We build robots for system integrators. Workshops that print building ceramics now want a heavy six-axis floor robot delivered with a clay extruder, and we plan to sell 1,500 a year.

1. It carries 210 kg at the flange, tool included, and reaches 2.7 m from its turning axis to the wrist centre.
2. It works all round its base, with no blind sector.
3. Top speed is at least 100 deg/s on each of the first three axes and 150 deg/s on each of the last three.
4. It returns to a taught point within ±0.1 mm.
5. The flange follows ISO 9409-1-125. The extruder comes off with a few screws and one plug, so that other tools fit.
6. The extruder gives at least 2.5 litres from one filling and holds 9 bar in stiff clay. One person refills it without hand tools.
7. It runs from our control cabinet, which is fed with 400 V three-phase. The cabinet has seven servo channels, 24 V, and one RS-485 line for all joint positions.
8. If power fails, it holds its pose under full load. The first three axes have mechanical end stops; a cheap piece may be spoiled by a full-speed overrun.
9. The tool's leads travel on the arm and follow every joint.
10. With extruder it weighs no more than 1,400 kg. A fork truck with tines of 120 x 50 mm lifts it, and its floor fixings fit a pad 1.2 m square.
11. It works indoors at 5 to 45 °C, among wet clay and dust. No oil may drip on the work.
12. A motor can be changed on site without draining gear oil, and every axis can then find its zero again.
13. Price: middle of the market. Customers compare offers, but a stopped cell costs them more than a small saving.

The designer's answer:

**What 210 kg does to each joint**

I take the payload's centre 195 mm in front of the flange, where an upright extruder would have its axis. The flange lies 215 mm from the wrist centre, so the lever at A5 is 0.41 m: 210 x 9.81 x 0.41 = 845 N m. At the elbow it is 1.61 m, or 3.3 kN m, and at the shoulder 2.77 m, or 5.7 kN m. The arm's own weight adds about 1.3 kN m at the elbow and 5 kN m at the shoulder, an estimate until castings are weighed. The shoulder therefore holds nearly 11 kN m before it accelerates anything.

**Dividing the reach**

The shoulder stands 350 mm in front of the turning axis. A link arm of 1,155 mm and a forearm of 1,200 mm, dropped by 41, make up the rest. The link arm stands on one side only. A fork would need a second bearing in line and would close in the elbow. Here the load's plane is only about 100 mm from the middle of the A2 reducer, whose own angular-contact bearings take the tilt.

**Gas and oil against gravity**

One 28 N m motor through 265:1 at 85% gives 6.3 kN m, too little for the shoulder alone. A motor almost twice as large would sit idle with the arm upright. A helper that pulls harder as the arm comes down suits the load better.

A coil spring rising from 27 to 37 kN over 249 mm would store about 17 kJ, which takes roughly 90 kg of wire at 700 MPa. I choose a hydropneumatic cylinder with two 0.95 l accumulators. Bore 60 less rod 40 leaves 1,571 mm²; 237 bar gives 37 kN. On a lever of 0.20 m that is about 7.5 kN m, so motor and cylinder hold 13.8 kN m together.

The circuit is rated for 400 bar, where a disc bursts. The worst hot, fast move is estimated at 339 bar.

**Three large joints**

A1, A2 and A3 use the same type of motor, on cycloidal reducers of 255, 265 and 250:1.

- A1 lifts nothing, so its peak of 12 kN m is all there to accelerate the arm.
- A3 gives 5.5 kN m continuously against 4.6.
- The fastest of these motors turns at 123 / 6 x 255 = 5,230 rpm, inside its 6,000.

**Keeping the motors out of the wrist**

Two 12 kg motors on the wrist would load the elbow and widen the hand. I put those of A4 and A5 on the forearm's rear face, and A6's smaller one inside the forearm.

The rear motors drive through tubes of 45 x 42 mm. Over their 945 mm span these whirl at about 8,000 rpm and turn at 5,880; a solid 25 mm bar would whirl near 3,400. Spur pairs of 21 and 90 teeth and 46:1 reducers make 197:1. Both axes give 1,400 N m; the payload takes 845 of it at A5.

A5 turns through a bevel pair. A6 runs through two bevel pairs with a toothed belt between them. The belt moves 200 mm a turn at 5,660 rpm, or 19 m/s; spur gears there would need ground teeth. A6 gives 750 N m, enough for 210 kg at 0.36 m off its axis.

Six M12 screws hold the A5 carrier by friction: 6 x 55 kN x 0.15 x 0.05 m = 2.5 kN m. Three diamond pins back them up at the 3 kN m peak. Round pins beside the centring spigot would over-constrain the joint.

**Past the full circle**

A fixed stop pin would end A1 near ±167°, because pin and lug take up room. Mine slides 90 mm each way in slots, which allows ±185°. A polyurethane sleeve takes slow overruns. A full-speed one bends the pin, at an estimated 350 kN. Polyurethane buffers end A2 and A3.

**Castings for 1,500 arms**

Base, column, link arm and wrist neck are sand-cast ductile iron. Hollow sections with curved blends come out of one mould, where a weldment would need many plates and stress relief. Forearm, wrist housing and swing housing are A356 aluminium, since their mass loads the joints behind them. The pattern asks for 2° of draft and 3 mm of stock on machined faces. Walls are 15 mm in the column, 13 in the link arm and 12 in the forearm.

Pins and the wrist's shafts are turned from 42CrMo4, the two connecting shafts welded up from S355 tube and splined ends, spur gears hobbed and case-hardened. Sheet covers and steel plates are laser-cut, the extruder's plates milled, boxes sawn from one extrusion, and the hose housing is moulded in ABS. Motors, reducers, bearings, bevel gears, accumulators and ball screw are bought.

**Pushing stiff clay**

A shop's 6 bar air line behind the piston cannot give 9 bar, and compressed air keeps pushing after a stop. A ball screw drives a piston in a 110.2 mm barrel instead. Its rated 10 kN on 9,538 mm² makes 10.5 bar, and 313 mm of sealed stroke delivers 3.0 litres.

The gear motor could overload the screw, which is rated 16.9 kN. The seventh drive must therefore be limited to 14 N m, or 16 kN. To refill, the piston rises clear, two bars come off by thumb screws, and barrel and cone slide out through the door.

**Leads across six joints**

Motor cables rise through the 90 mm bore of A1, and four of the six go on inside the link arm. A board on the column turns six resolver signals into the single RS-485 line. The tool's leads run outside, in 70 mm hose and 36 mm conduit, where they can be changed. A spring in the housing on the forearm draws back the slack. The leads end in one M40 plug.

**Building and servicing**

The column takes its A1 reducer, then the base, and the pair goes onto the floor plates. Next come the A2 reducer, motors, link arm and forearm. The wrist's housing and neck are built on the bench; once they are on the arm, the swing housing, connecting shafts and rear motors go on. Counterbalance, hose and extruder follow.

Every motor has a splined socket, and lip seals keep the oil behind it. A2's motor is screwed to the reducer's cover itself, with the oil right behind. Its four holes are therefore blind: 21 mm of thread and 7 mm for the drill make 28 mm, which would break through a cover of 24, so this one is 32 mm thick. Six gauge cartridges feel notches to find the zeros.

**Check against the brief**

1. Payload: met on rated torque. Reach: met, at 2,701 mm. The link arm stops 5° above level, so one of 1,150 mm would miss by 4 mm; 1,155 makes 350 + 1,155 x sin 85° + 1,200.7 = 2,701 mm.
2. All-round work: met, ±185°.
3. Speed: met; the slowest are 112 and 172 deg/s.
4. Repeatability: to be tested. The gears ahead of the wrist's reducers may add about 0.8 arcmin of play, or 0.05 mm at the flange; the reducers' own must be added to it.
5. Flange: met, with M10 threads on a 125 mm circle and an 80 mm bore. Tool change: met, with four M10 screws and one plug, once the barrel is out of the way. A tool for the bare flange also needs the hose holder and the adapter's six screws undone.
6. Extruder: met, at 3.0 litres, 10.5 bar and no hand tools.
7. Cabinet: met; six joints and the extruder use the seven channels. The torque limit is a setting, to be verified at commissioning.
8. Holding brakes: fitted on all axes, to be tested; A3's must hold 4,600 / 250 = 18 N m. Stops: fitted; the full-speed case is to be tested on A1, and not met on A2 and A3. At full speed the payload alone brings 210 x 2.77² x 2.0² / 2 = 3.2 kJ to A2's 42 x 30 mm buffer, far more than it can absorb. Both need a cheap crushable piece, and lugs sized for its force.
9. Leads: to be tested. At the end of A3's travel the elbow hose bends on about two diameters and will wear first; it needs a longer loop. The conduit's slack over A1's full range also needs trying. Whether the spring's 350 mm is enough for ±350° at A4 and A6 is still to be calculated.
10. Mass: met, about 1,220 kg. Tines: met; 132 x 86 mm is clear beside the drum, but the tool's conduit crosses one tunnel's rear mouth and has to be moved aside first. Pad: met, about 1,010 mm square.
11. Heat and sealing: to be tested. A6's motor is shut in the forearm, so its torque at 45 °C has to be worked out. Oil that passes the seal beside it would drain from under the wrist onto the work; a closed collector must be added there.
12. Motor change: met for A1, A4 and A5. A2 and A3: to be tested for leaks, since the input gear of each then hangs in its planets and seal. A6: to be tested likewise, since the rear end of its shaft then rests in its seal; the wrist also has to come off. Zeroing: met.
13. Price: not costed; motors and reducers have to be quoted first.

Three more weak spots stay open. The bearing behind the A5 bevel wheel lasts an estimated 6,400 h at rated torque; it needs a stronger type, or a replacement interval that you have yet to agree to. The base and its stop plate are reamed together and stay a pair; whether you can stock them so is still to be asked. The A1 reducer's supplier must still confirm a 0.05 mm position zone on its input neck.

design.py (build123d, millimetres) builds the pieces and their assembly, and ends with product, the parts list, where each made piece names the folder of its shop programs. Its other words: bodies: what moves as one, the first standing still; joins: how the copies of a body hold; joints: a tree, each at 0 in the pose drawn; stops: copies that meet at the end of a range; loops: pins that close a linkage; couples: gears, screws, belts and cables; followers: pushed along until they touch; springs: their two ends; cables: drawn only; order: each copy with the way it comes from, and how far; show: about six seconds of the product at work; stands: false if it is held, hung or bolted down; mounted: what a wall, door or bench holds; pushed: stays until it is moved on; in_place: wound, tied or threaded where it sits; yearly: how many are made in a year; spec: the ratings, loads, sizes and flows of such a product; turn: leaves its place by turning; aside: pushed off its place meanwhile; drives: what moves each axis; tools: tool points with their payload; unit: two parts of one bought reducer or screw; tolerances: datums, sizes and fits that matter, by piece. Part 1 of 7:

FILE: design.py
"""Six-axis heavy arm (2.7 m, 210 kg) with hose pack and clay extruder. In each link's frame x is forward, y left and z up."""
import math
from bisect import bisect
from dataclasses import dataclass, replace
from functools import cache
from itertools import accumulate

from build123d import *


def on_x(x, y=0, z=0, way=1):
    """A face that looks along x (way 1) or against it (way -1); on_y and on_z likewise."""
    return Plane((x, y, z), x_dir=(0, 0, 1), z_dir=(way, 0, 0))


def on_y(y, x=0, z=0, way=1):
    return Plane((x, y, z), x_dir=(1, 0, 0), z_dir=(0, way, 0))


def on_z(z, x=0, y=0, way=1):
    return Plane((x, y, z), x_dir=(1, 0, 0), z_dir=(0, 0, way))


def polar(radius, angle):
    return radius * math.cos(math.radians(angle)), radius * math.sin(math.radians(angle))


def on_rim(radius, angle, z):
    """A face that looks away from the z axis; its x runs along z."""
    return Plane((*polar(radius, angle), z), x_dir=(0, 0, 1), z_dir=polar(1, angle))


def on_lug(x, y, z, angle, parting):
    """A cast face that looks toward angle in the x-z plane, and leans by the draft."""
    lean = math.copysign(math.tan(math.radians(DRAFT)), y - parting)
    (nx, nz), (tx, tz) = polar(1, angle), polar(1, angle + 90)
    return Plane((x, y, z), x_dir=(tx, 0, tz), z_dir=(nx, lean, nz))


def on_slope(low, high, angle):
    """A face halfway up a cone about z between two (radius, z) corners; its x points downhill."""
    a, b = (Vector(*polar(radius, angle), z) for radius, z in (low, high))
    return Plane((a + b) / 2, x_dir=a - b, z_dir=(a - b).cross(Vector(polar(1, angle + 90))))


def ring(circle, count, start=0):
    return tuple(polar(circle / 2, start + 360 * k / count) for k in range(count))


def corners(length, width, x=0, y=0):
    return tuple((x + i * length / 2, y + j * width / 2) for i, j in ((1, 1), (-1, 1), (-1, -1), (1, -1)))


DRILL_POINT = 140


@dataclass(frozen=True, eq=False)
class Holes:
    """Like holes that go into a face. kind: "clear", "flat", "tapped" or "reamed"; fine: the pitch of a fine thread."""
    face: Plane
    spots: tuple
    d: float
    depth: float
    kind: str = "clear"
    through: bool = True
    fine: float = 0
    point: float = DRILL_POINT

    @property
    def pitch(self):
        return self.fine or PITCH[self.d]

    @property
    def core(self):
        """The drill before the tap or the reamer."""
        if self.kind == "reamed":
            return round(self.d, 1) - (0.2 if self.d < 13 else 0.5)
        return self.d - self.fine if self.fine else TAP_DRILL[self.d]

    def seats(self, lift=0):
        return [self.face.location * Pos(x, y, lift) for x, y in self.spots]


def tapped(face, spots, d, depth, through=False, fine=0):
    return Holes(face, spots, d, depth, "tapped", through, fine)


def oil_port(face, depth=10, through=False):
    return tapped(face, CENTRE, OIL_THREAD, depth, through, OIL_PITCH)


def dowel_holes(face, spots):
    return Holes(face, spots, DOWEL_D, DOWEL_LENGTH / 2 + 2, "reamed", through=False)


def tight(holes):
    """The holes that keep their dowels are reamed under size."""
    return replace(holes, d=holes.d - DOWEL_PRESS[holes.d])


def wrist_angles(wrist, tool):
    """A4, A5 and A6 that bring the tool flange to its frame."""
    flange = (wrist.inverse() * tool).position
    roll, bend = math.degrees(math.atan2(flange.Y, -flange.Z)) % 360, math.degrees(math.acos(flange.X / HAND_LENGTH))
    up = ((wrist * Rot(roll, bend, 0)).inverse() * tool).z_axis.direction
    return roll, bend, math.degrees(math.atan2(-up.Y, up.Z)) % -360


CENTRE = ((0, 0),)
PITCH = {3: 0.5, 4: 0.7, 5: 0.8, 6: 1, 8: 1.25, 10: 1.5, 12: 1.75, 16: 2, 20: 2.5, 24: 3}  # ISO 261 coarse
TAP_DRILL = {3: 2.5, 4: 3.3, 5: 4.2, 6: 5, 8: 6.8, 10: 8.5, 12: 10.2, 16: 14, 20: 17.5, 24: 21}
CLEAR = {3: 3.4, 4: 4.5, 5: 5.5, 6: 6.6, 8: 9, 10: 11, 12: 13.5, 16: 17.5, 20: 22, 24: 26}  # ISO 273 medium
CAP_HEAD = {3: (5.5, 2.5), 4: (7, 3), 5: (8.5, 4), 6: (10, 5), 8: (13, 6), 10: (16, 8), 12: (18, 10), 16: (24, 14)}  # ISO 4762 head and key
BUTTON_HEAD = {5: (9.5, 3), 6: (10.5, 4)}  # ISO 7380
LEAD_IN = 1
PILOT_PLAY, CLOSE_PLAY = 0.06, 0.03  # come off the spigot
DOWEL_D, DOWEL_LENGTH, DOWEL_PRESS = 10, 24, {6: 0.02, 10: 0.03, 20: 0.03}
DIAMOND_LAND, DIAMOND_ANGLE, DIAMOND_PLAY, DOWEL_POSITION = 3, 60, 0.05, 0.03  # the head of a diamond pin, and the zone of a closely held hole
OIL_THREAD, OIL_PITCH, OIL_STUD, OIL_SPOT_FACE = 10, 1, 8, 16  # ISO 9974 ports
ZERO_REACH, FEELER_GAP, NOTCH_DEPTH, NOTCH_LENGTH = 18.5, 0.5, 1.5, 18  # a zeroing cartridge sits on one link, this far from the notch in the next
WHEEL_SHRINK = 0.06  # a ground shaft is this much over the bore of a spur wheel

# Axes
SHOULDER_X, SHOULDER_Z = 350, 675
LINK_LENGTH = 1155
ARM_LENGTH, ARM_DROP = 1200, 41
HAND_LENGTH = 215

A1, A2, A3 = -12, 7, 9
BASE = Rot(0, 0, -90)
COLUMN = BASE * Rot(0, 0, A1)
LINK = COLUMN * Pos(SHOULDER_X, 0, SHOULDER_Z) * Rot(0, A2, 0)
ARM = LINK * Pos(0, 0, LINK_LENGTH) * Rot(0, A3, 0)
WRIST = ARM * Pos(ARM_LENGTH, 0, -ARM_DROP)
TOOL = Pos(WRIST.position) * BASE * Pos(HAND_LENGTH, 0, 0)
A4, A5, A6 = wrist_angles(WRIST, TOOL)
NECK = WRIST * Rot(A4, 0, 0)
SWING = NECK * Rot(0, A5, 0)

# Gearing
BACKLASH, SHIM = 0.04, 0.5  # off each tooth; a shim ring behind each bevel gear is picked to set its mesh
SPLINE_MODULE, SPLINE_PLAY, SPLINE_LENGTH = 1, 0.04, 24  # close sliding fit, greased
SMALL_SPLINE, LARGE_SPLINE = 13, 28  # teeth; 15 and 30 across


@dataclass(frozen=True)
class Motor:
    """Servo motor with brake and resolver. Its flange lies on z = 0, its body below; the shaft is splined inside."""
    square: float
    length: float
    flange: float
    pilot: float
    hole_pitch: float
    screw: int
    spline: int
    grams: tuple  # housing, stator, rotor, brake, resolver, bearing, plug
    rating: str
    swivel: float = 0

    @property
    def spots(self):
        return corners(self.hole_pitch, self.hole_pitch)

    def plug(self, side):
        """Mouth of the power (1) or resolver (-1) plug; the cable leaves along its z."""
        return Pos(side * 0.2 * self.square, self.square / 2 + PLUG_RISE, 40 - self.length) * Rot(0, self.swivel, 0) * Pos(0, 0, PLUG_LENGTH - 20)


MOTOR_PILOT_HEIGHT = 5
PLUG_D, PLUG_LENGTH, PLUG_RISE = 26, 62, 20  # M23 angled plugs
# Power is continuous at 3000 rpm, torque and current at standstill. All are wound for 6000 rpm: at the axes' top speeds their back EMF is 340 V at most.
MAIN_MOTOR = Motor(180, 240, 16, 130, 152, 12, LARGE_SPLINE, (7300, 10000, 6000, 3000, 280, 170, 120), "400 V 6.5 kW, stall 28 N m 26 A, peak 64 N m, 65 V/krpm, to 6000 rpm")
WRIST_MOTOR = Motor(126, 235, 12, 110, 102, 8, SMALL_SPLINE, (3000, 4400, 2700, 1300, 230, 140, 120), "400 V 2.5 kW, stall 10 N m 11 A, peak 25 N m, 55 V/krpm, to 6000 rpm")
HAND_MOTOR = Motor(100, 200, 10, 80, 82, 6, SMALL_SPLINE, (2200, 1900, 1450, 850, 200, 120, 120), "400 V 1.5 kW, stall 6 N m 6.6 A, peak 15 N m, 55 V/krpm, to 6000 rpm", 180)


@dataclass(frozen=True)
class Reducer:
    """Two-stage cycloidal reducer with its main bearings. The case's flange starts at z = 0, the output face lies at z = out."""
    flange_d: float
    flange: float
    body_d: float
    length: float
    out: float
    pilot: float
    back: float
    cover: float
    hub_d: float
    spigot: float
    sun_d: float
    case_spots: tuple
    case_screw: int
    out_spots: tuple
    out_screw: int
    ratio: int
    grams: tuple  # case, carrier, main bearing, seal, disc, crank, input gear, centre gear
    hollow: float = 0
    offset: float = 0
    windows: tuple = ()  # in the cover, for screws that pass through the carrier
    ports: tuple = ()  # radius, angle and z of the oil filler and the drain
    zero: tuple = ()  # radius, angle and z of the zero notch
    input_bearings: tuple = ()  # size and z; an input gear without them sits in its motor's shaft
    neck: float = 0  # diameter of a spigot round these bearings, which lines the input gear up with its motor
    play: float = PILOT_PLAY

    @property
    def inner(self):
        return round(0.46 * min(self.body_d, self.pilot))

    @property
    def journal(self):
        return round(0.87 * self.inner)

    @property
    def crank_circle(self):
        return self.inner - 3 + self.sun_d / 2

    @property
    def crank_d(self):
        return round(0.45 * (2 * self.journal - self.crank_circle))

    @property
    def throw(self):
        return round(self.inner / 100, 1)

    @property
    def shaft_d(self):
        return 30 if self.offset else self.sun_d - 4

    @property
    def disc_bore(self):
        """In the wrist the input shaft passes through the discs, which orbit round it."""
        return self.shaft_d + 4 if self.input_bearings and not self.offset else self.sun_d - 8

    @property
    def input_spot(self):
        return polar(self.offset, -A1_MOTOR_ANGLE)

    @property
    def oil_ports(self):
        return [oil_port(on_rim(*port)) for port in self.ports]

    @property
    def notch(self):
        return on_rim(*self.zero)

    def zero_hole(self, wall, frame=Location()):
        """For the cartridge that faces the notch when the axis is at zero; frame: where the reducer then lies in the piece that is drilled."""
        return tapped(Plane(frame * self.notch.offset(ZERO_REACH).location), CENTRE, 8, wall, through=True)

    @property
    def levels(self):
        """z where planets, first bearing, discs, second bearing and seal begin."""
        start = self.cover - self.back
        return [round(start + share * (self.length - start)) for share in (0, 0.19, 0.35, 0.73, 0.89)]


SPIGOT_HEIGHT = 5
A1_REDUCER = Reducer(flange_d=480, flange=80, body_d=410, length=112, out=120, pilot=400, back=15, cover=12, hub_d=320, spigot=220, sun_d=124,
                     case_spots=ring(446, 18, 10), case_screw=16, out_spots=ring(280, 18), out_screw=16, ratio=255, grams=(49500, 37000, 2800, 140, 10500, 1400, 950, 3400), hollow=90, offset=140,
                     ports=((235, 120, 10), (205, 120, 99)), zero=(240, 180, 12),
                     input_bearings=(("6206", -103), ("6206", -27)), neck=80)  # its pinion meshes on one side; two sealed bearings take that force (3 kN at most), the motor's spline only torque
A2_REDUCER = Reducer(flange_d=410, flange=20, body_d=356, length=112, out=120, pilot=340, back=20, cover=32, hub_d=272, spigot=160, sun_d=42,
                     case_spots=ring(384, 32), case_screw=12, out_spots=ring(220, 18), out_screw=16, ratio=265, grams=(35600, 24500, 1700, 100, 7000, 2600, 560),
                     ports=((205, 73, 12), (205, -73, 12)), zero=(178, -24, 51))
A2_MOTOR_THREAD = 21  # blind in the cover: the drill's point ends 4 short of the oil
A3_REDUCER = Reducer(flange_d=330, flange=18, body_d=286, length=92, out=100, pilot=270, back=10, cover=10, hub_d=216, spigot=110, sun_d=38,
                     case_spots=ring(308, 20, 9), case_screw=10, out_spots=ring(170, 18), out_screw=12, ratio=250, grams=(16000, 14400, 1000, 70, 4100, 1400, 1200),
                     ports=((165, 144, 9), (165, -90, 9)), zero=(143, 180, 46))
A4_REDUCER = Reducer(flange_d=240, flange=37, body_d=240, length=37, out=72, pilot=204, back=31, cover=6, hub_d=200, spigot=100, sun_d=52,
                     case_spots=ring(222, 16, 11.25), case_screw=10, out_spots=ring(170, 12, 15), out_screw=10, ratio=46, grams=(7000, 11000, 350, 35, 1400, 370, 560), hollow=36,
                     zero=(100, 90, 52), input_bearings=(("6809", -32), ("6809", 20)))
A5_REDUCER = Reducer(flange_d=208, flange=16, body_d=170, length=56, out=61, pilot=160, back=16, cover=4, hub_d=122, spigot=64, sun_d=24,
                     case_spots=ring(190, 12, 15), case_screw=8, out_spots=ring(100, 3, 11) + ring(100, 3, -11), out_screw=12, ratio=46, grams=(4400, 3300, 260, 25, 1050, 350, 250),
                     windows=ring(100, 3, 20), input_bearings=(("6904", 1), ("6304", 51)), play=CLOSE_PLAY)  # the heavier bearing carries the overhung bevel wheel
A5_COLLAR = 28  # of its input gear, between that bearing and the wheel's shim
A6_REDUCER = Reducer(flange_d=208, flange=18, body_d=170, length=33, out=37, pilot=140, back=26, cover=4, hub_d=112, spigot=40, sun_d=20,
                     case_spots=ring(190, 12, 15), case_screw=8, out_spots=ring(98, 12, 15), out_screw=8, ratio=155, grams=(4300, 2200, 150, 20, 600, 200, 120),
                     ports=((100, 120, 9), (100, -60, 9)), zero=(80, 90, 45), input_bearings=(("6002", -31), ("6002", 18)))
INPUT_SEAL, ZERO_LUG = 7, (16.5, 20)  # section of a shaft seal; thickness and width of the lug for a cartridge

# Castings
DRAFT, CAST_STOCK = 2, 3

# Floor plates and base
FLOOR_PLATE = 25
FOOT_ANGLES = (45, 135, 225, 315)
FOOT_BOLT_R, FOOT_BOLT_SPREAD = 465, 10
FLOOR_PLATE_OUTLINE = ((375, -130), (460, -190), (560, -165), (560, 165), (460, 190), (375, 130))
FLOOR_PLATE_CORNER = 35
FLOOR_PLATE_BOLTS = tapped(on_z(FLOOR_PLATE), (polar(FOOT_BOLT_R, FOOT_BOLT_SPREAD), polar(FOOT_BOLT_R, -FOOT_BOLT_SPREAD)), 24, FLOOR_PLATE, through=True)
FLOOR_PLATE_ANCHORS = Holes(on_z(FLOOR_PLATE), ((522, -138), (532, 0), (522, 138)), CLEAR[20], FLOOR_PLATE)
BASE_SQUARE, BASE_ROUND, BASE_PLATE_TOP, BASE_RELIEF = 830, 1010, 55, 10
BASE_UNDERSIDE = FLOOR_PLATE + BASE_RELIEF
BASE_TOP, BASE_FLANGE, DRUM_R, DRUM_WALL = 250, 30, 198, 16
WING_FOOT = ((355, 110), (355, 215), (205, 388))  # half of a fork tunnel's housing, at the plate and at the roof
WING_ROOF = ((196, 125), (208, 188), (92, 358))
WING_HOLLOW = ((296, 128), (298, 202), (168, 366))
WING_TOP, WING_EAVES, WING_BLEND = 228, 212, 14
TUNNEL_Y, TUNNEL_Z = (140, 338), (112, 198)
APRON_FRONT, APRON_WALL = 296, 13  # a step between the tunnels' housings, level with their floors
TOWER_BACK, TOWER_WIDTH, TOWER_TOP = -385, 264, 322
TOWER_HOLLOWS = ((-355, -120, 116, 207), (-371, -331, 108, 284))  # back, front, half width and top
TOWER_LEDGE, TOWER_LID = BASE_TOP - 8, 25
STOP_LUG_REACH, STOP_LUG_Z, STOP_LUG_KNOB, STOP_FOOT = 318, (66, 100), 46, 35  # on the A1 reducer's case; its foot spreads so many degrees each way
STOP_LUG_TIP, STOP_LUG_TAPER, STOP_LUG_ROOT, STOP_LUG_NOSE = 42, 15, 20, 10  # width, slant of the flanks and radii
STOP_LUG_SPOTS = A1_REDUCER.case_spots[:2] + A1_REDUCER.case_spots[-2:]  # the case's screws that pass through the foot
STOP_PIN_X, STOP_PIN_D, STOP_TRAVEL = -278, 40, 90  # the lug of A1 trails this pin to the end of its slots, a degree beyond the range
STOP_SLOT, STOP_SLOT_DEPTH, STOP_PLAY = 33, 25, 0.8
# The buffer takes a slow overrun; at full speed (6 kJ) the pin bends at about 350 kN and is renewed. The lug's root then stands at 300 MPa, the slots' ends at 220.
STOP_BUFFER = (60, 254, 314)  # diameter, bottom and top
BASE_SPOT_FACE, SPOT_DEPTH, BASE_GATE, GATE_CUT = 48, 4, 120, 1
BASE_FEET = Holes(on_z(BASE_PLATE_TOP - SPOT_DEPTH), tuple(polar(FOOT_BOLT_R, a + s * FOOT_BOLT_SPREAD) for a in FOOT_ANGLES for s in (1, -1)), 25, BASE_PLATE_TOP - SPOT_DEPTH - FLOOR_PLATE)
BASE_FIXTURE = Holes(on_z(BASE_PLATE_TOP), corners(800, 306) + corners(770, 330), 9, BASE_PLATE_TOP - BASE_UNDERSIDE)  # to hold it on the machine
BASE_RING = Holes(on_z(BASE_TOP - BASE_FLANGE, way=-1), A1_REDUCER.out_spots, CLEAR[16], BASE_FLANGE)
TOWER_SCREWS = tapped(on_z(TOWER_TOP), tuple((-354, y) for y in (-68, -28, 28, 68)), 10, 18)
TOWER_DOWELS = Holes(on_z(TOWER_TOP), ((-348, -92), (-348, 92)), 20, 27, "reamed", through=False, point=118)
TOWER_DOWEL_LENGTH = 50
GAUGE_BLOCK = (15, 50, 20)  # carries the cartridge of A1
GAUGE_THREAD = A1_REDUCER.zero_hole(GAUGE_BLOCK[0], on_z(BASE_TOP + A1_REDUCER.out - TOWER_TOP - TOWER_LID, way=-1).location)
GAUGE_X = GAUGE_THREAD.face.origin.X + GAUGE_BLOCK[0] / 2
GAUGE_HOLES = Holes(on_z(GAUGE_BLOCK[2]), ((GAUGE_X, 17), (GAUGE_X, -17)), CLEAR[5], GAUGE_BLOCK[2])
TOWER_PLATE_HOLES = (Holes(on_z(TOWER_LID), TOWER_SCREWS.spots, CLEAR[10], TOWER_LID), Holes(on_z(TOWER_LID), TOWER_DOWELS.spots, TOWER_DOWELS.d, TOWER_LID, "reamed"),
                     tapped(on_z(TOWER_LID), GAUGE_HOLES.spots, 5, TOWER_LID, through=True))
BOX_LENGTH, BOX_WIDTH, BOX_WALL, BOX_CORNER = 180, 130, 4, 8  # connector and converter boxes share one extrusion
BOX_SPOTS = corners(BOX_WIDTH - 16, BOX_LENGTH - 16)
JUNCTION_FACE = Plane(Pos(TOWER_BACK, 0, TOWER_TOP) * Rot(0, DRAFT, 0) * on_x(0, z=-167, way=-1).location)
JUNCTION_SCREWS = tapped(JUNCTION_FACE, BOX_SPOTS, 6, 16)
JUNCTION_WINDOW = 100
BASE_EARTH = tapped(JUNCTION_FACE, ((0, -68),), 8, 13)
BASE_CLIP = tapped(on_z(TOWER_HOLLOWS[0][3], -240, way=-1), CENTRE, 8, 13)

# Rotating column; rows: x, bottom, top, -left, right, fullness right and left
COLUMN_FOOT = BASE_TOP + A1_REDUCER.out
COLUMN_WALL, COLUMN_FLOOR = 15, 412
COLUMN_ROWS = [(-505, 612, 656, -18, 95, 4, 2.6), (-485, 580, 686, -42, 118, 4, 2.6), (-430, 540, 706, -78, 130, 5, 3), (-330, 468, 704, -135, 130, 5, 3),
               (-240, 416, 704, -180, 130, 5, 3.2), (-150, 392, 710, -208, 126, 5, 3.4), (-60, 386, 722, -222, 104, 5, 3.4), (30, 386, 750, -220, 74, 5, 3.4),
               (120, 390, 812, -202, 70, 5, 3.3), (200, 400, 858, -182, 66, 5, 3.2), (280, 424, 880, -159, 60, 5, 3), (350, 450, 887, -137, 58, 5, 3),
               (420, 474, 875, -112, 58, 5, 2.9), (480, 507, 843, -88, 56, 5, 2.7), (525, 555, 795, -64, 52, 5, 2.5), (550, 604, 746, -38, 48, 5, 2.3), (561, 654, 696, -12, 44, 5, 2.2)]
A2_FACE = on_y(-40, SHOULDER_X, SHOULDER_Z, way=-1)
A2_RECESS = 226
COLLAR_MOUTH = ((345, 678), 146, (262, 606), 67)  # the opening round the A2 motor: two circles
COLLAR_LIP = Plane((SHOULDER_X, 122, SHOULDER_Z), x_dir=(1, -0.33, 0), z_dir=(-0.33, -1, -0.05))
COLUMN_HATCH = ((-262, -98), (-90, -92), (0, -52), (75, -48), (75, 150), (-60, 185), (-205, 172), (-262, 120))
COLUMN_WINDOW = ((-225, 540), (-85, 520), (-85, 610), (-225, 610))
COLUMN_CABLE_WAY = (20, 520)
PIVOT_X, PIVOT_Z, PIVOT_D = SHOULDER_X - 780, SHOULDER_Z - 42, 45
PIVOT_FACE = on_y(-180, PIVOT_X, PIVOT_Z, way=-1)
PIVOT_LOCK_DEPTH = 30
PIVOT_LOCK = tapped(on_z(PIVOT_Z + 41, PIVOT_X, PIVOT_FACE.origin.Y + PIVOT_LOCK_DEPTH), CENTRE, 10, 20, through=True)
COLUMN_STOP, COLUMN_STOP_Y = ((120, 398), (345, 410), (345, 447), (285, 452), (120, 446)), -143  # meets the link arm's buffer
COLUMN_BUFFER = tapped(on_lug(195, -170, 431, 90, 0), CENTRE, 10, 15)  # meets the link arm's ear
COLUMN_BOSSES = ((-335, 488, 32, -80), (-322, 458, 19, -24), (-385, 498, 17, -24))  # x, z, radius and face, under its tail
A1_MOTOR_ANGLE = 160
A1_MOTOR_FACE = on_z(490, *polar(A1_REDUCER.offset, A1_MOTOR_ANGLE))
A1_NECK_SEAT = on_z(COLUMN_FOOT + A1_REDUCER.back + 1, *polar(A1_REDUCER.offset, A1_MOTOR_ANGLE), way=-1)  # bored in line with the motor's pilot
A1_NECK_POSITION = 0.05  # the zone of that seat and of the reducer's neck, each from its large pilot
DECK = Plane((-365, -22, 712), x_dir=(0, 1, 0), z_dir=(0, 0, 1))
COLUMN_RING = tapped(on_z(COLUMN_FOOT, way=-1), A1_REDUCER.case_spots, 16, 24)
COLUMN_FIXTURE = Holes(COLUMN_RING.face, ring(446, 18)[3:8], 9, 70)  # to hold it on the machine
A1_MOTOR_WELL = 120
COLUMN_A2_RING = tapped(A2_FACE, A2_REDUCER.case_spots, 12, 23)
COLUMN_MOTOR_SCREWS = tapped(A1_MOTOR_FACE, MAIN_MOTOR.spots, 12, 22)
COLUMN_EYE = tapped(on_z(893, SHOULDER_X), CENTRE, 16, 30)
FOOT_SLOPE = ((A1_REDUCER.flange_d / 2, COLUMN_FLOOR + 8), (170, 452))
FOOT_RELIEF, FOOT_RELIEF_Y = ((-200, 410), (-62, 410), (-25, 470), (-200, 470)), -180  # room for the counterbalance's manifold as the link arm leans back into its buffer
COLUMN_CLIP = tapped(on_slope(*FOOT_SLOPE, -83), CENTRE, 8, 13)
COLUMN_EARTH = tapped(on_z(COLUMN_FLOOR, 60, 40), CENTRE, 8, COLUMN_FLOOR - COLUMN_FOOT - A1_REDUCER.back - 1, through=True)
DECK_SCREWS = tapped(DECK, BOX_SPOTS, 6, 16)
BOARD_WIDTH, BOARD_LENGTH, BOARD_THICKNESS, BOARD_LIFT = 96, 140, 1.6, 10
BOARD_SPOTS = corners(BOARD_WIDTH - 10, BOARD_LENGTH - 10) + ((BOARD_WIDTH / 2 - 5, 0), (5 - BOARD_WIDTH / 2, 0))
BOARD_PLUG_ROWS = (-28, -46)
DECK_STANDOFFS = tapped(DECK, BOARD_SPOTS, 3, 8)

# Link arm; rows: z, rear, front, outer side, inner side, fullness inside and outside
LINK_WALL, LINK_PARTING = 13, -189
LINK_PLANE = Plane((0, 0, 0), x_dir=(0, 0, 1), z_dir=(0, 1, 0))
LINK_ROWS = [(-196, -22, 22, -197, -160, 3, 2.5), (-182, -76, 76, -202, -152, 3, 3), (-140, -139, 139, -212, -147, 4, 3), (-75, -186, 186, -238, -145, 4, 3),
             (0, -214, 212, -274, -145, 5, 3), (90, -214, 208, -308, -145, 5, 3.4), (170, -188, 196, -326, -145, 5, 4), (260, -166, 179, -333, -145, 5, 4.5),
             (400, -143, 153, -336, -145, 5, 5), (600, -127, 133, -331, -145, 5, 5), (760, -123, 128, -326, -145, 5, 5), (900, -128, 133, -320, -145, 5, 5),
             (1045, -148, 152, -310, -145, 5, 4.5), (1155, -168, 168, -298, -145, 4, 4), (1225, -153, 153, -286, -145, 4, 4), (1280, -112, 112, -268, -147, 3, 3.5),
             (1312, -60, 60, -240, -152, 3, 3), (1322, -18, 18, -208, -160, 3, 2.5)]
SHOULDER_SKIRT, SHOULDER_HUB_R, SHOULDER_POCKET, SHOULDER_WEB = -76, 206, 300, 26
SHOULDER_FLARE = ((-156, 175, 176), (-139, 120, 158), (-115, 60, 170), (-88, 24, 176))  # y, z and radius of the blend into the hub
ELBOW_SKIRT, ELBOW_HUB_R, ELBOW_POCKET, ELBOW_WEB = -117, 163, 240, 22
ELBOW_LOBES, ELBOW_LOBE_D = [on_y(-296, side * 62, LINK_LENGTH - 122, -1) for side in (1, -1)], 56  # in the mouth of the pocket
ELBOW_STOP, ELBOW_STOP_Y = ((8, -140), (25, -238), (-89, -222), (-50, -140)), -126  # meets the forearm's buffers
LINK_TOP, HUB_LUG_ANGLE = LINK_LENGTH + 187, -45
A3_FACE = on_y(-85, way=-1)
LINK_A2_SEAT = on_y(A2_FACE.origin.Y - A2_REDUCER.out)
LINK_A3_SEAT = on_y(A3_FACE.origin.Y - A3_REDUCER.out, z=LINK_LENGTH)
LINK_A2_RING = Holes(on_y(LINK_A2_SEAT.origin.Y - SHOULDER_WEB, way=-1), A2_REDUCER.out_spots, CLEAR[16], SHOULDER_WEB)
LINK_A3_RING = Holes(on_y(LINK_A3_SEAT.origin.Y - ELBOW_WEB, z=LINK_LENGTH, way=-1), A3_REDUCER.out_spots, CLEAR[12], ELBOW_WEB)
EAR_X, EAR_Z, EAR_R, EAR_PIN_D = -212, 18, 56, 35
BALANCER_Y, EAR_SLOT = -215, 46
EAR_FACE = on_y(-300, EAR_X, EAR_Z, way=-1)
EAR_PIN_LENGTH, EAR_SEAT = 145, 124
EAR_SCREWS = tapped(EAR_FACE, ring(56, 3, 90), 6, 14)
LINK_CLAMP_FACES = [on_y(-345, z=z, way=-1) for z in (330, 850)]
CLAMP_SPOTS = ((-58, 0), (58, 0))
LINK_CLAMP_SCREWS = [tapped(face, CLAMP_SPOTS, 8, 14) for face in LINK_CLAMP_FACES]
LINK_FIXTURE = Holes(on_y(-212, way=-1), ring(SHOULDER_POCKET - 12, 4, 45) + tuple((x, z + LINK_LENGTH) for x, z in ring(ELBOW_POCKET - 12, 4, 45)), 6, 54)  # drains, which hold it on the machine
LINK_BUFFER = tapped(on_lug(234, -122, 6, -90, LINK_PARTING), CENTRE, 10, 15)
LINK_CLIPS = [tapped(LINK_A2_RING.face, ((0, 94),), 8, 13), tapped(LINK_A3_RING.face, ((0, -68),), 8, 13)]
LINK_EARTH = tapped(LINK_A2_RING.face, (polar(94, 10),), 8, 13)
LINK_ZEROS = [A2_REDUCER.zero_hole(14, on_y(A2_FACE.origin.Y, way=-1).location), A3_REDUCER.zero_hole(14, Pos(0, 0, LINK_LENGTH) * A3_FACE.location)]  # through the skirts of its hubs
ZERO_SEAT = (16, 12, 28)  # the flat for a cartridge: its width, and how far it runs past the thread and in all

# Forearm; rows: x, bottom, top, -left, right, fullness right and left
ARM_WALL, ARM_BACK, ARM_FRONT = 12, -195, 763
ARM_ROWS = [(ARM_BACK, -208, 150, -78, 76, 7, 7), (-100, -206, 160, -84, 78, 6, 6), (0, -200, 164, -90, 78, 5, 5), (130, -188, 148, -102, 80, 4, 4), (240, -177, 119, -112, 96, 3.2, 3.2),
            (400, -163, 91, -117, 114, 2.5, 2.5), (560, -157, 78, -118, 118, 2.1, 2.1), (680, -160, 78, -120, 120, 2, 2), (ARM_FRONT, -161, 79, -120, 120, 2.05, 2.05)]
ARM_BOSS_R = 170
SHAFT_OFFSET = 83.25  # the connecting shafts above and below the forearm's axis
A3_MOTOR_FACE = on_y(52)
ARM_NOSE = on_x(ARM_FRONT, z=-ARM_DROP)
REAR_MOTOR_FACES = [on_x(ARM_BACK, z=side * SHAFT_OFFSET - ARM_DROP, way=-1) for side in (1, -1)]
ARM_CABLE_WAY, ARM_BACK_WALL = on_x(ARM_BACK, -20, -ARM_DROP, way=-1), 30
CABLE_TUBE_D, CABLE_TUBE_BORE, CABLE_TUBE_LENGTH = 40, 35, 635  # it keeps the A6 motor's leads off the three shafts in the forearm, and passes their plugs
CABLE_TUBE_SEAT, CABLE_TUBE_PRESS = 38, 0.04  # it is drawn into the back wall until it is flush
A6_LEADS = ((-5, 11), (7, 6))  # height in the tube and diameter: power, resolver
SHAFT_CHANNEL = 51  # cored along each connecting shaft
ARM_A3_RING = tapped(A3_FACE, A3_REDUCER.case_spots, 10, 24)
ARM_MOTOR_SCREWS = tapped(A3_MOTOR_FACE, MAIN_MOTOR.spots, 12, 22)
ARM_REAR_SCREWS = [tapped(face, WRIST_MOTOR.spots, 8, 20) for face in REAR_MOTOR_FACES]
ARM_NOSE_SCREWS = tapped(ARM_NOSE, A4_REDUCER.case_spots[::2], 10, 23)
ARM_PAD_TOP, ARM_PAD_X = 176, (-168, 208)
ARM_PAD_SCREWS = tapped(on_z(ARM_PAD_TOP), tuple((x, y) for x in ARM_PAD_X for y in (-30, 30)), 10, 20)
ARM_CLIP = tapped(on_y(90, 155, 124), CENTRE, 8, 12)
ARM_EARTH = tapped(on_x(ARM_BACK, 20, 126, way=-1), CENTRE, 8, 13)
ARM_BUFFERS = [tapped(on_lug(x, -119, z, a, 0), CENTRE, 10, 15) for x, z, a in ((192, 112, 125), (215, -42, -105))]

# Wrist
BEARINGS = {"6001": (12, 28, 8), "6002": (15, 32, 9), "6005": (25, 47, 12), "6008": (40, 68, 15), "6809": (45, 58, 7), "6812": (60, 78, 10), "6904": (20, 37, 9),
            "6206": (30, 62, 16), "6304": (20, 52, 15), "NKIA5903": (17, 30, 18), "3204": (20, 47, 20.6), "NNF5007": (35, 62, 36), "NNF5010": (50, 80, 40)}
SEAT = 0.01  # a journal is this much over its bearing's bore (k5), and a seat under its outside (N7)
WRIST_LENGTH, WRIST_SPIGOT, WRIST_PLAY, BULKHEAD = 123, 6, 0.2, 46
# The overhung A4 pinion loads its bearings with 970 and 490 N at rated torque: 18000 and 9800 h. The front one is open, so that oil reaches the seal behind it.
PINION_BEARING, PINION_TAIL_BEARING = "NKIA5903", "6002"
PINION_WAY, PINION_SEAL, CROSS_SEAL, CHEEK_WAY = 28, (18, 25), (73, 80), 73
PINION_OIL_WAY, CENTRE_OIL_WAY = 24, 22  # through the shoulders that the seals stand on
# The three seals go in from the dry side once their shafts are in: the lips clear splines, grooves and journals, and ride up a cone onto a hardened, plunge-ground track.
SEAL_BORE, SEAL_TRACK, TRACK_START, TRACK_CONE = 17, 16.9, 8, (0.75, 3)
LEAK_ROOM = (36, 17)  # diameter and depth, between the centre seal and the A6 motor; it drains to the underside
WEEP_PORT = tapped(on_rim(A4_REDUCER.flange_d / 2, 160, 11), CENTRE, 12, 10, fine=1.5)
WEEP_WAY = Holes(WEEP_PORT.face, CENTRE, WEEP_PORT.core, (A4_REDUCER.flange_d - LEAK_ROOM[0]) / 2 + 1)
CHEEK_SEAT, CHEEK_FLOAT = BEARINGS["6812"][1] - 0.05, 1  # the cheek bearing stays tight in warm aluminium, and floats on its journal
# Two oil rooms, each with filler and drain: housing, neck and the reducers of A4 and A5; and the A6 reducer with its bevel pair. The belt's pocket between them is dry.
# O-rings and lip seals keep the oil in; the oval cover, the cartridges and the A5 reducer are bedded in flange sealant.
CORD, GROOVE_WIDTH, GROOVE_DEPTH = 2, 3, 1.5  # O-rings, squeezed by a quarter
MOTOR_RING, HOUSING_RING, NECK_SEAL_RING, SWING_RING, CAP_RING = 86, 203, 110, 148, 168  # their bores
HOUSING_GROOVE = WRIST_LENGTH - 12
WRIST_BACK = on_z(-WRIST_SPIGOT, way=-1)
WRIST_THROUGH = Holes(on_z(WRIST_LENGTH), A4_REDUCER.case_spots[::2], CLEAR[10], WRIST_LENGTH)
WRIST_RING = tapped(on_z(WRIST_LENGTH), A4_REDUCER.case_spots[1::2], 10, 21)
WRIST_MOTOR_SCREWS = tapped(WRIST_BACK, HAND_MOTOR.spots, 6, 17)
WRIST_PLUGS = [oil_port(on_rim(A4_REDUCER.flange_d / 2 - 3, angle, 88), 16, through=True) for angle in (0, 180)]
SPUR_MODULE, PINION_TEETH, WHEEL_TEETH, SPUR_WIDTH = 1.5, 21, 90, 16
A5_WHEEL_Z, A4_WHEEL_Z = 49, 68
A5_WHEEL_BORE, A4_WHEEL_BORE = 28, 44
COUPLING_SPLINE, HOB_RUN_OUT, COUPLING_D, PINION_TAIL = 16, 11, 26, -10
COUPLING_LENGTH = COUPLING_SPLINE + SPLINE_LENGTH + 2 * HOB_RUN_OUT
CONNECTING_D, CONNECTING_BORE, SHAFT_END = 45, 42, 48  # whirls above 8000 rpm, and turns at 5900 at most
CONNECTING_LENGTH = ARM_FRONT - ARM_BACK + SPLINE_LENGTH + PINION_TAIL - COUPLING_SPLINE - HOB_RUN_OUT - 2 * SHAFT_END - 0.5
WRIST_CENTRE = ARM_LENGTH - ARM_FRONT  # from the wrist housing's rear face
A4_FACE = on_x(WRIST_LENGTH - WRIST_CENTRE)
NECK_BACK, NECK_FLANGE, NECK_HALF, NECK_HEAD_R = A4_FACE.origin.X + A4_REDUCER.out, 21, 55, 62
NECK_ROWS = [(-226, -68, 68, -66, 66, 2.4, 2.4), (-200, -61, 61, -58, 58, 2.5, 2.5), (-150, -53, 53, -52, 52, 2.8, 2.8), (-100, -49, 49, -50, 50, 3, 3), (-20, -48, 48, -50, 50, 3, 3)]
NECK_RING = Holes(on_x(NECK_BACK + NECK_FLANGE), A4_REDUCER.out_spots, CLEAR[10], NECK_FLANGE)
NECK_A5_RING = tapped(on_y(NECK_HALF), A5_REDUCER.out_spots, A5_REDUCER.out_screw, 18)
NECK_DOWELS = dowel_holes(NECK_A5_RING.face, ring(100, 3, 60))  # diamond pins: the spigot centres the A5 carrier, and they take its peak torque
NECK_PLUGS = [oil_port(on_z(side * 54, -180, way=side), 18, through=True) for side in (1, -1)]
NECK_NOTCH = Plane(on_y(-NECK_HALF, way=-1).location * Rot(0, 0, -58) * Pos(53, 0))
NECK_BORE, NECK_CORE, NECK_BEARING, NECK_SEAT, NECK_COLLAR = 62, 74, 48, 30, 73
BEARING_SLEEVE = (67, 61, -NECK_BEARING - BEARINGS["6008"][2] - NECK_BACK - SPIGOT_HEIGHT - SHIM)  # its shim is picked to close the stack
SLEEVE_HOLES = [Holes(on_rim(BEARING_SLEEVE[0] / 2, angle, NECK_PLUGS[0].face.origin.X - NECK_BACK - SPIGOT_HEIGHT), CENTRE, 8, 5) for angle in (0, 90, 180, 270)]  # for the oil
HOLLOW_SHAFT_BORE, HOLLOW_SHAFT_END, CENTRE_SHAFT_SHOULDER = 20, 51, 40
BEVEL_MODULE, PUSH_FIT = 2, 0.01


@dataclass(frozen=True)
class Mitre:
    """A mitre gear's seat; z runs from the cone's apex. The gear is pushed on by hand over a key, and a screw in the shaft's end clamps it against its shim."""
    teeth: int
    bore: float
    face: float
    back: float
    key: tuple  # DIN 6885 B: width, length, depth in the shaft and in the hub
    screw: int
    washer: tuple  # bore, diameter and thickness

    @property
    def seat(self):
        return self.bore - PUSH_FIT

    @property
    def nose(self):
        """The shaft ends short of the gear's face."""
        return self.face + 0.5

    @property
    def key_end(self):
        """The floor of the keyseat at the key's inner end; the washer shuts the key in."""
        return on_x(self.bore / 2 - self.key[2], z=self.face + 0.2 + self.key[1])

    def thread(self, apex=Location()):
        return tapped(Plane(apex * on_z(self.nose, way=-1).location), CENTRE, self.screw, 2 * self.screw + 2)


A5_MITRE = Mitre(teeth=28, bore=20, face=22, back=46, key=(6, 20, 3.5, 2.8), screw=8, washer=(8.4, 23, 4))  # at peak torque the key bears with 130 MPa
A6_MITRE = Mitre(teeth=18, bore=12, face=15, back=27, key=(4, 10, 2.5, 1.8), screw=5, washer=(5.3, 15, 2))  # and this one with 115
GEAR_SPACER = (12.2, 16, A6_MITRE.back, CENTRE_SHAFT_SHOULDER - BEARINGS["6001"][2])
# A toothed belt 405-5M-15 takes A6 from one cross shaft to the other at 19 m/s; spur gears would need ground teeth there
TRANSFER_X, BELT_PITCH, BELT_WIDTH, BELT_BACK, PULLEY_TEETH, PULLEY_HUB = 100, 5, 15, 1.7, 40, 19
PULLEY_R = BELT_PITCH * PULLEY_TEETH / (2 * math.pi) - 0.57
ROLLER_D, ROLLER_AT, ROLLER_THROW, ROLLER_SEAT = 30, (TRANSFER_X / 2, 33), 2, 101  # it tightens the belt as its hub is turned about the screw
ROLLER_FLATS, ROLLER_TOP = 19, 120  # the hub's hexagon stands above the pocket's rim: a ring spanner holds it while a key tightens the screw
CARTRIDGE_SPIGOT, CARTRIDGE_COLLAR, CARTRIDGE_TOP, CARTRIDGE_BORE, CROSS_SHAFT_D = 40, 74, 88, 24, 16
TRANSFER_END, BELT_Z = CARTRIDGE_TOP + PULLEY_HUB, CARTRIDGE_TOP + 7.5
KEY, KEY_LENGTH, KEY_SEAT, KEYWAY = 4, 16, 2.5, 1.8  # DIN 6885 A
KEY_FACE = on_x(BEARINGS["6001"][0] / 2 - KEY_SEAT, z=(CARTRIDGE_TOP + TRANSFER_END) / 2)
CARTRIDGE_HOLES = Holes(on_z(CARTRIDGE_TOP), ring(50, 4, 45), CLEAR[5], CARTRIDGE_TOP - NECK_HALF)
NECK_CARTRIDGE_SCREWS = tapped(on_y(-NECK_HALF, way=-1), CARTRIDGE_HOLES.spots, 5, 14)
SWING_CARTRIDGE_SCREWS = tapped(on_y(-NECK_HALF, TRANSFER_X, way=-1), CARTRIDGE_HOLES.spots, 5, 14)
CHEEK_INSIDE, ROUND_CHEEK_R, OVAL_CHEEK, SWING_CARTRIDGE_SEAT = 59, 119, -113, 50
A5_FACE = on_y(NECK_HALF + A5_REDUCER.out, way=-1)
TOOL_FLANGE_D, TOOL_FLANGE, TOOL_CENTRE_BORE = 160, 18, 80  # ISO 9409-1-125
A6_FACE = on_x(HAND_LENGTH - TOOL_FLANGE - A6_REDUCER.out)
OVAL = ((-6, 0), 88, (98, 0), 72)
OVAL_COVER, OVAL_EDGE = 12, 4
OVAL_SPOTS = tuple((x, side * z) for x, z in ((-70, 38), (0, 72), (72, 61), (138, 48)) for side in (1, -1))
SWING_A5_RING = tapped(on_y(A5_FACE.origin.Y - A5_REDUCER.flange), A5_REDUCER.case_spots, 8, 18)
SWING_A6_RING = tapped(A6_FACE, A6_REDUCER.case_spots, 8, 14)
SWING_FLANGE = 18  # covers the ends of these holes
SWING_COVER_SCREWS = tapped(on_y(OVAL_CHEEK, way=-1), OVAL_SPOTS, 6, 13)
OVAL_HOLES, OVAL_SINK = Holes(on_z(OVAL_COVER - 6), OVAL_SPOTS, CLEAR[6], OVAL_COVER - 6), 18
BELT_POCKET, BELT_POCKET_FLOOR = 110, -73.5
ROLLER_THREAD = tapped(on_y(BELT_POCKET_FLOOR, ROLLER_AT[0] + ROLLER_THROW, ROLLER_AT[1], way=-1), CENTRE, 6, -BELT_POCKET_FLOOR - CHEEK_INSIDE, through=True)
SWING_ZERO = tapped(NECK_NOTCH.offset(ZERO_REACH), CENTRE, 8, ROLLER_THREAD.depth, through=True)  # in the floor of the pocket
# The cartridge of A5 stands on a stem, so that its cap plugs a port in the cover, flush and in an O-ring. The probe goes on from outside
ZERO_PORT = SWING_ZERO.face.offset(BELT_POCKET_FLOOR - OVAL_CHEEK + OVAL_COVER)
ZERO_CAP, ZERO_CAP_RING = 10, 13
OVAL_ZERO_WAY = (on_z(0, SWING_ZERO.face.origin.X, SWING_ZERO.face.origin.Z, way=-1), ZERO_CAP_RING + 2 * GROOVE_DEPTH, OVAL_COVER)  # face, diameter and depth
OVAL_RECESS = (on_z(0, ROLLER_AT[0] + ROLLER_THROW, ROLLER_AT[1], way=-1), 30, ROLLER_TOP + OVAL_CHEEK + 1)  # over the roller's hexagon
SWING_NOSE = ((68, 4), (100, 50), (130, 88), (149, 106))  # between the cheeks; its middle face carries a buffer for the neck
CAP_FLANGE, CAP_HEIGHT, CAP_WALL, CAP_TOP = 8, 46, 5, 10
CAP_PLUG = oil_port(on_z(CAP_HEIGHT, -66), CAP_TOP, through=True)
CAP_HOLES = Holes(on_z(CAP_FLANGE), A5_REDUCER.case_spots, CLEAR[8], CAP_FLANGE)
TOOL_SPOTS = ring(125, 12)
FLANGE_THREADS = tapped(on_z(TOOL_FLANGE), TOOL_SPOTS[1:], 10, TOOL_FLANGE, through=True)
FLANGE_DOWEL = Holes(on_z(TOOL_FLANGE), TOOL_SPOTS[:1], 10, TOOL_FLANGE, "reamed")
FLANGE_HOLES = Holes(on_z(TOOL_FLANGE - 9), A6_REDUCER.out_spots, CLEAR[8], TOOL_FLANGE - 9)
FLANGE_NOTCH, FLANGE_GROOVE = on_rim(*A6_REDUCER.zero[:2], TOOL_FLANGE / 2), (11, 13)

# Counterbalance: x runs from its pivot to the rod eye. Oil round the rod pulls it in, with 175 bar (27 kN) when the link arm is upright.
# When it is level, 0.39 l has gone into the accumulators: 237 bar (37 kN) at rest, 292 after a fast move, and 339 if that starts at 55 C. All is rated for 400 bar, where a disc bursts.
EAR_FROM_PIVOT = (COLUMN.inverse() * LINK * Pos(EAR_X, 0, EAR_Z)).position - Vector(PIVOT_X, 0, PIVOT_Z)
BALANCER = COLUMN * Pos(PIVOT_X, BALANCER_Y, PIVOT_Z) * Rot(0, -math.degrees(math.atan2(EAR_FROM_PIVOT.Z, EAR_FROM_PIVOT.X)), 0)

ROD = BALANCER * Pos(EAR_FROM_PIVOT.length, 0, 0)
REAR_EYE_D, REAR_EYE_WIDTH, REAR_EYE_FACE, REAR_EYE_FLAT, REAR_EYE_WAY = 130, 68, 70, 56, 66
REAR_BEARING, ROD_BEARING = "NNF5010", "NNF5007"  # sealed and greased for life
REAR_SEAT = (REAR_EYE_WIDTH + BEARINGS[REAR_BEARING][2]) / 2
CYLINDER_BORE, CYLINDER_D, CYLINDER_START, CYLINDER_END = 60, 76, 80, 432
# The stroke outlasts the A2 buffer: were that squeezed flat (93.7 degrees), the seal would still be in the honed bore and the piston 6 short of the gland.
HONED, WELD_RELIEF, MOUTH_BORE = (94, 386), 61, 62  # the bore is wider by the bottom's weld, and from the oil ports on
CYLINDER_BOTTOM_D, CYLINDER_FLOOR = 92, CYLINDER_START + 2
BREATHER_PORT = tapped(on_x(-CYLINDER_BOTTOM_D / 2, z=(REAR_EYE_FACE + CYLINDER_START) / 2, way=-1), CENTRE, 5, 8)  # vents the room behind the piston
BREATHER_WAYS = (Holes(BREATHER_PORT.face, CENTRE, TAP_DRILL[5], 23, through=False), Holes(on_z(CYLINDER_FLOOR, -26), CENTRE, 3, 6))
# The gland seats on the tube's end with 800 N m (75 kN or more; the oil pushes it with 60 at most), and a set screw locks it and the ring nut together.
GLAND_THREAD, GLAND_PITCH, GLAND_THREAD_LENGTH, GLAND_LENGTH, GLAND_HEAD, GLAND_D = 65, 1.5, 16, 32, 14, 95
GLAND_LOCK = tapped(on_z(GLAND_LENGTH + GLAND_HEAD), (polar(42.5, 45),), 6, GLAND_HEAD, through=True)
PRESSURE_CORD, PRESSURE_GROOVE, BACK_UP, GLAND_GROOVE = 3, (5.5, 2.4), 1.5, 3  # each O-ring has a back-up ring on its dry side; width and depth of their grooves
ROD_GROOVES = ((30, 36), (40, 44))  # for the seal and the wiper
GLAND_HOLES = Holes(on_z(GLAND_LENGTH + GLAND_HEAD), ring(78, 4), 8, 8, through=False)  # for a pin spanner
# The manifold slides onto the tube over two O-rings of one size, so that the oil does not push it. A dowel clocks it, and a ring nut (300 N m) clamps it against the tube's collar.
MANIFOLD_X, MANIFOLD_THICKNESS, MANIFOLD_WIDTH, MANIFOLD_HEIGHT, MANIFOLD_HUB = 336, 52, 50, 270, 104
MANIFOLD_BOSS, MANIFOLD_LENGTH, TUBE_COLLAR = 100, 76, 20
OIL_PORT_X, OIL_WAY, MANIFOLD_BORE, MANIFOLD_WAY_Z = 394, 8, 78, 34
MANIFOLD_GROOVES, TUBE_WAIST = (18.5, 66), (364, 398, 1)  # where the grooves start; from, to and depth
MANIFOLD_DOWEL = Holes(on_z(0, way=-1), ((44.5, 0),), 6, 12, "reamed", through=False)
DOWEL_SLOT, DOWEL_SLOT_LENGTH = on_x(41, z=MANIFOLD_X), 10  # its floor in the collar
RING_NUT_THREAD, RING_NUT = 76, (MANIFOLD_X + MANIFOLD_LENGTH, CYLINDER_END - 2)
RING_NUT_HOLES = [Holes(on_rim(GLAND_D / 2, angle, sum(RING_NUT) / 2), CENTRE, 8, 5, through=False, point=118) for angle in (0, 90, 180, 270)]  # for a hook spanner
ACCUMULATOR_OFFSET, ACCUMULATOR_D, ACCUMULATOR_LENGTH, ACCUMULATOR_NECK, ACCUMULATOR_WALL = 102, 125, 170, 50, 12
PORT_SEAL, PORT_SPOT_FACE, PORT_SINK = 1.5, 22, 2  # each port has a bonded seal on a machined face, DIN 3852
MANIFOLD_PORTS = tapped(on_z(0, way=-1), ((ACCUMULATOR_OFFSET, 0), (-ACCUMULATOR_OFFSET, 0)), 22, 28, fine=1.5)
MANIFOLD_PLUGS = [tapped(on_x(side * MANIFOLD_HEIGHT / 2, z=MANIFOLD_WAY_Z, way=side), CENTRE, 12, 14, fine=1.5) for side in (1, -1)]
MANIFOLD_WAYS = [Holes(plug.face, CENTRE, plug.core, (MANIFOLD_HEIGHT - MANIFOLD_BORE) / 2 + 1) for plug in MANIFOLD_PLUGS]
MANIFOLD_GAUGE = tapped(on_y(PORT_SINK - MANIFOLD_WIDTH / 2, 80, MANIFOLD_WAY_Z, way=-1), CENTRE, 12, 16, fine=1.5)  # EN 837-1
MANIFOLD_VALVES = replace(oil_port(on_y(MANIFOLD_WIDTH / 2 - PORT_SINK, z=MANIFOLD_WAY_Z), 17), spots=((70, 0), (-70, 0)))  # to bleed, and to charge or let down
TUBE_PORTS = [Holes(on_rim(MANIFOLD_BORE / 2, angle, OIL_PORT_X), CENTRE, OIL_WAY, 8) for angle in (0, 180)]
ROD_D, ROD_THREAD, ROD_SHOULDER, ROD_LENGTH, ROD_STUD = 40, 24, 72, 384, 27
ROD_NECK, ROD_FLATS = (36, 24), (30, 18)  # size and length of each; a spanner holds the rod here, clear of the seals, while piston and eye are tightened to 400 N m (83 kN)
PISTON_LENGTH, PISTON_GROOVE = 28, (51, 12, 20)
PISTON_HOLES = Holes(on_z(0, way=-1), ring(42, 4), 8, 7, through=False)  # for a pin spanner
ROD_EYE_R, ROD_EYE_WIDTH = 44, 42
ROD_EYE_THREAD = tapped(on_x(-ROD_SHOULDER, way=-1), CENTRE, ROD_THREAD, ROD_STUD + 5)
PIVOT_SPOT = Holes(on_y(PIVOT_D / 2, z=-PIVOT_LOCK_DEPTH), CENTRE, 10.5, 8, through=False)  # takes the tip of the screw that keeps the pin in
RUNNING = 0.06  # play of a pin in its bush

# Boxes and hose pack
BOX_DEPTH, LID, THICK_LID = 90, 6, 10
FORMED_HOLE = 8  # for M6, where the holes are extruded or moulded
GASKET, GASKET_GAP = 2, 1.6  # free and squeezed
# Six resolver cables and the data cable plug in on the side toward the A1 motor; their screens end on the sockets' shells
CONVERTER_SOCKETS = tapped(on_y(-BOX_LENGTH / 2, z=56, way=-1), tuple((x, 10) for x in (-36, -12, 12, 36)) + tuple((x, -10) for x in (-24, 0, 24)), 12, BOX_WALL, through=True, fine=1)
SIGNAL_SOCKET, SIGNAL_PLUG = (-BOX_WALL - 6, 12), (4, 46)  # from and to, IEC 61076-2-101
LID_HOLES = Holes(on_z(LID), BOX_SPOTS, CLEAR[6], LID)
SOCKETS = {"Motor socket": (0, -40, 50), "Data socket": (30, 45, 20), "Tool socket": (-24, 38, 32)}  # x, y and thread
SOCKET_HOLES = [Holes(on_z(LID), ((x, y),), d + 0.5, LID) for x, y, d in SOCKETS.values()]
JUNCTION_OUTLET = Holes(Plane(on_y(BOX_LENGTH / 2, -10, 36).location * Rot(0, 0, 90)), CENTRE, 22, BOX_WALL)  # the tool's leads go on from their socket into the conduit
BOND_HOLES = (Holes(on_x(BOX_WIDTH / 2, 10, BOX_DEPTH / 2), CENTRE, CLEAR[8], BOX_WALL), Holes(on_z(LID, 45, 5), CENTRE, CLEAR[8], LID))  # earth studs of box and plate
LID_CLAMP = tapped(Plane(Pos(0, 0, THICK_LID) * Rot(0, 0, 90)), CLAMP_SPOTS, 8, THICK_LID, through=True)
TOWER_PLATE = ((TOWER_BACK, -136), (-222, -136), (-246, 0), (-222, 136), (TOWER_BACK, 136))
HOSE_D, CONDUIT_D = 70, 36
CLIP_D, CLIP_RISE, LONG_CLIP_RISE = 46, 33, 63
LUG, LUG_BARREL, LUG_LENGTH = 1, 5.6, 19  # ring terminal DIN 46234
GUIDE_BARB, COLLAR_STEP = 0.5, 9
RAIL, RAIL_Y, PLATE_CORNER = 15, 14, 12
RAIL_OUTLINE = ((-350, -135), (470, -135), (470, -18), (250, -18), (250, 48), (170, 48), (170, -18), (-70, -18), (-70, 125), (-350, 125))
SHELL_HEIGHT, SHELL_WALL, SHELL_ROUND, SHELL_LEG, SHELL_RIM = 58, 3.5, 44, 120, 6
LONG_LEG_Y, SHORT_LEG_Y, LONG_LEG_END, SHORT_LEG_END, SHELL_BEND_X, SHELL_CROTCH_X = -76, 93, 450, -50, -335, -75
SHELL_Z = ARM_PAD_TOP + RAIL + SHELL_HEIGHT
SHELL_MOUTH, SHELL_MOUTHS = 88, (on_x(LONG_LEG_END + 1, LONG_LEG_Y), on_x(SHORT_LEG_END + 1, SHORT_LEG_Y))
SHELL_BOSS, SHELL_BOSS_SPOTS = 8, tuple((x, LONG_LEG_Y + y) for x in (70, 365) for y in (-27, 27))
SHELL_BOSS_HOLES = Holes(on_z(SHELL_HEIGHT + SHELL_BOSS), SHELL_BOSS_SPOTS, 6, SHELL_WALL)
SHELL_SPOTS, TRACK_SPOTS = ((-200, -22), (-200, 26), (-310, -22), (-310, 26)), ((60, LONG_LEG_Y), (398, LONG_LEG_Y))
TRACK_WELL_D, TRACK_WELL = 19, 5  # the two screws under the spring lie below the floor
TRACK_RIBS, TRACK_GAUGE, TRACK_RIB = (-260, 430), 36, (2.4, 10.7)  # spring and holder slide on two ribs: from and to, their distance, root and height
RAIL_HOLES = Holes(on_z(RAIL - 10), tuple((x, y - RAIL_Y) for x, y in ARM_PAD_SCREWS.spots), CLEAR[10], RAIL - 10)
RAIL_THREADS = tapped(on_z(RAIL), SHELL_SPOTS, 6, RAIL, through=True)
TRACK_THREADS = tapped(on_z(RAIL - TRACK_WELL), TRACK_SPOTS, 6, RAIL - TRACK_WELL, through=True)
TRACK_SINKS = Holes(on_z(RAIL), TRACK_SPOTS, 28, TRACK_WELL, "flat")  # for the wells
RAIL_CLAMP = tapped(on_z(0, 398, -123, way=-1), CLAMP_SPOTS, 8, RAIL, through=True)
RETURN_SPRING_D, RETURN_SPRING_WIRE, RETURN_SPRING_LENGTH, RETURN_SPRING_FREE = 86, 5.5, 640, 800
CLAMP_RISE, CLAMP_LENGTH, CLAMP_FOOT = 52, 70, 10
HOLDER_ANGLE, HOLDER_X, HOLDER_WIDTH, HOLDER_R, HOLDER_REACH, HOLDER_EAR = 47, 22, 40, 98, 165, 112
HOLDER_TUBE, HOLDER_TUBE_BORE, HOLDER_TUBE_START, HOLDER_TUBE_END = 30, 22, 125, 370
PLUG_GRIP, PLUG_WALL = 0.8, 1.5
HOLDER = TOOL * Rot(-HOLDER_ANGLE, 0, 0) * on_x(HOLDER_X).location
HOLDER_SPOTS = ((0, HOLDER_EAR - 10), (0, 10 - HOLDER_EAR))
HOLDER_THREADS = tapped(on_x(1, way=-1), HOLDER_SPOTS, 8, 20, through=True)
HOLDER_HOLES = Holes(on_x(-21, way=-1), HOLDER_SPOTS, CLEAR[8], 20)
HOLDER_PIN_X = (HOLDER_TUBE_START + HOLDER_REACH) / 2
HOLDER_PIN = Holes(on_z(HOLDER_WIDTH / 2, HOLDER_PIN_X), CENTRE, 6, HOLDER_WIDTH)
TUBE_PIN = Holes(on_x(HOLDER_TUBE / 2, z=HOLDER_PIN_X - HOLDER_TUBE_START), CENTRE, HOLDER_PIN.d, HOLDER_TUBE)
HOSE_PLATE, HOSE_PLATE_AT, TUBE_CLAMP_FLANGE = 12, 310, 10
TUBE_CLAMP_HEIGHT = HOLDER_TUBE_END - HOSE_PLATE_AT - HOSE_PLATE
PINCH_HOLE = Holes(on_y(13, -35, TUBE_CLAMP_HEIGHT - 14), CENTRE, CLEAR[8], 13)
PINCH_THREAD = tapped(PINCH_HOLE.face.offset(-14), CENTRE, 8, 12, through=True)
HOSE_PLATE_OUTLINE = ((-34, -56), (40, -56), (70, -26), (188, -26), (188, 26), (70, 26), (40, 56), (-34, 56))
HOSE_PLATE_CLAMP = tapped(on_z(HOSE_PLATE, 114), CLAMP_SPOTS, 8, HOSE_PLATE, through=True)
HOSE_PLATE_TUBE = tapped(on_z(HOSE_PLATE), corners(40, 84), 8, HOSE_PLATE, through=True)
HOSE_PLATE_PLACE = HOLDER * Plane((HOSE_PLATE_AT, 0, 0), x_dir=(0, 0, -1), z_dir=(1, 0, 0)).location

# Extruder, in the tool flange's frame
ADAPTER_D, ADAPTER_LENGTH = 152, 70
ADAPTER_HOLES = Holes(on_z(ADAPTER_LENGTH - 45), TOOL_SPOTS[1::2], CLEAR[10], ADAPTER_LENGTH - 45)
ADAPTER_DOWEL = dowel_holes(on_z(0, way=-1), TOOL_SPOTS[:1])
SPINE_DOWELS = dowel_holes(on_z(ADAPTER_LENGTH), ((0, 30), (0, -30)))  # a round dowel places the spine, and a diamond pin clocks it
ADAPTER_THREADS = tapped(on_z(ADAPTER_LENGTH), corners(60, 60), 10, 24)
SPINE_DEPTH, SPINE_WIDTH, SPINE_BOTTOM, SPINE_TOP = 40, 160, -290, 975
SPINE_FRONT = ADAPTER_LENGTH + SPINE_DEPTH
RAM_X = 195
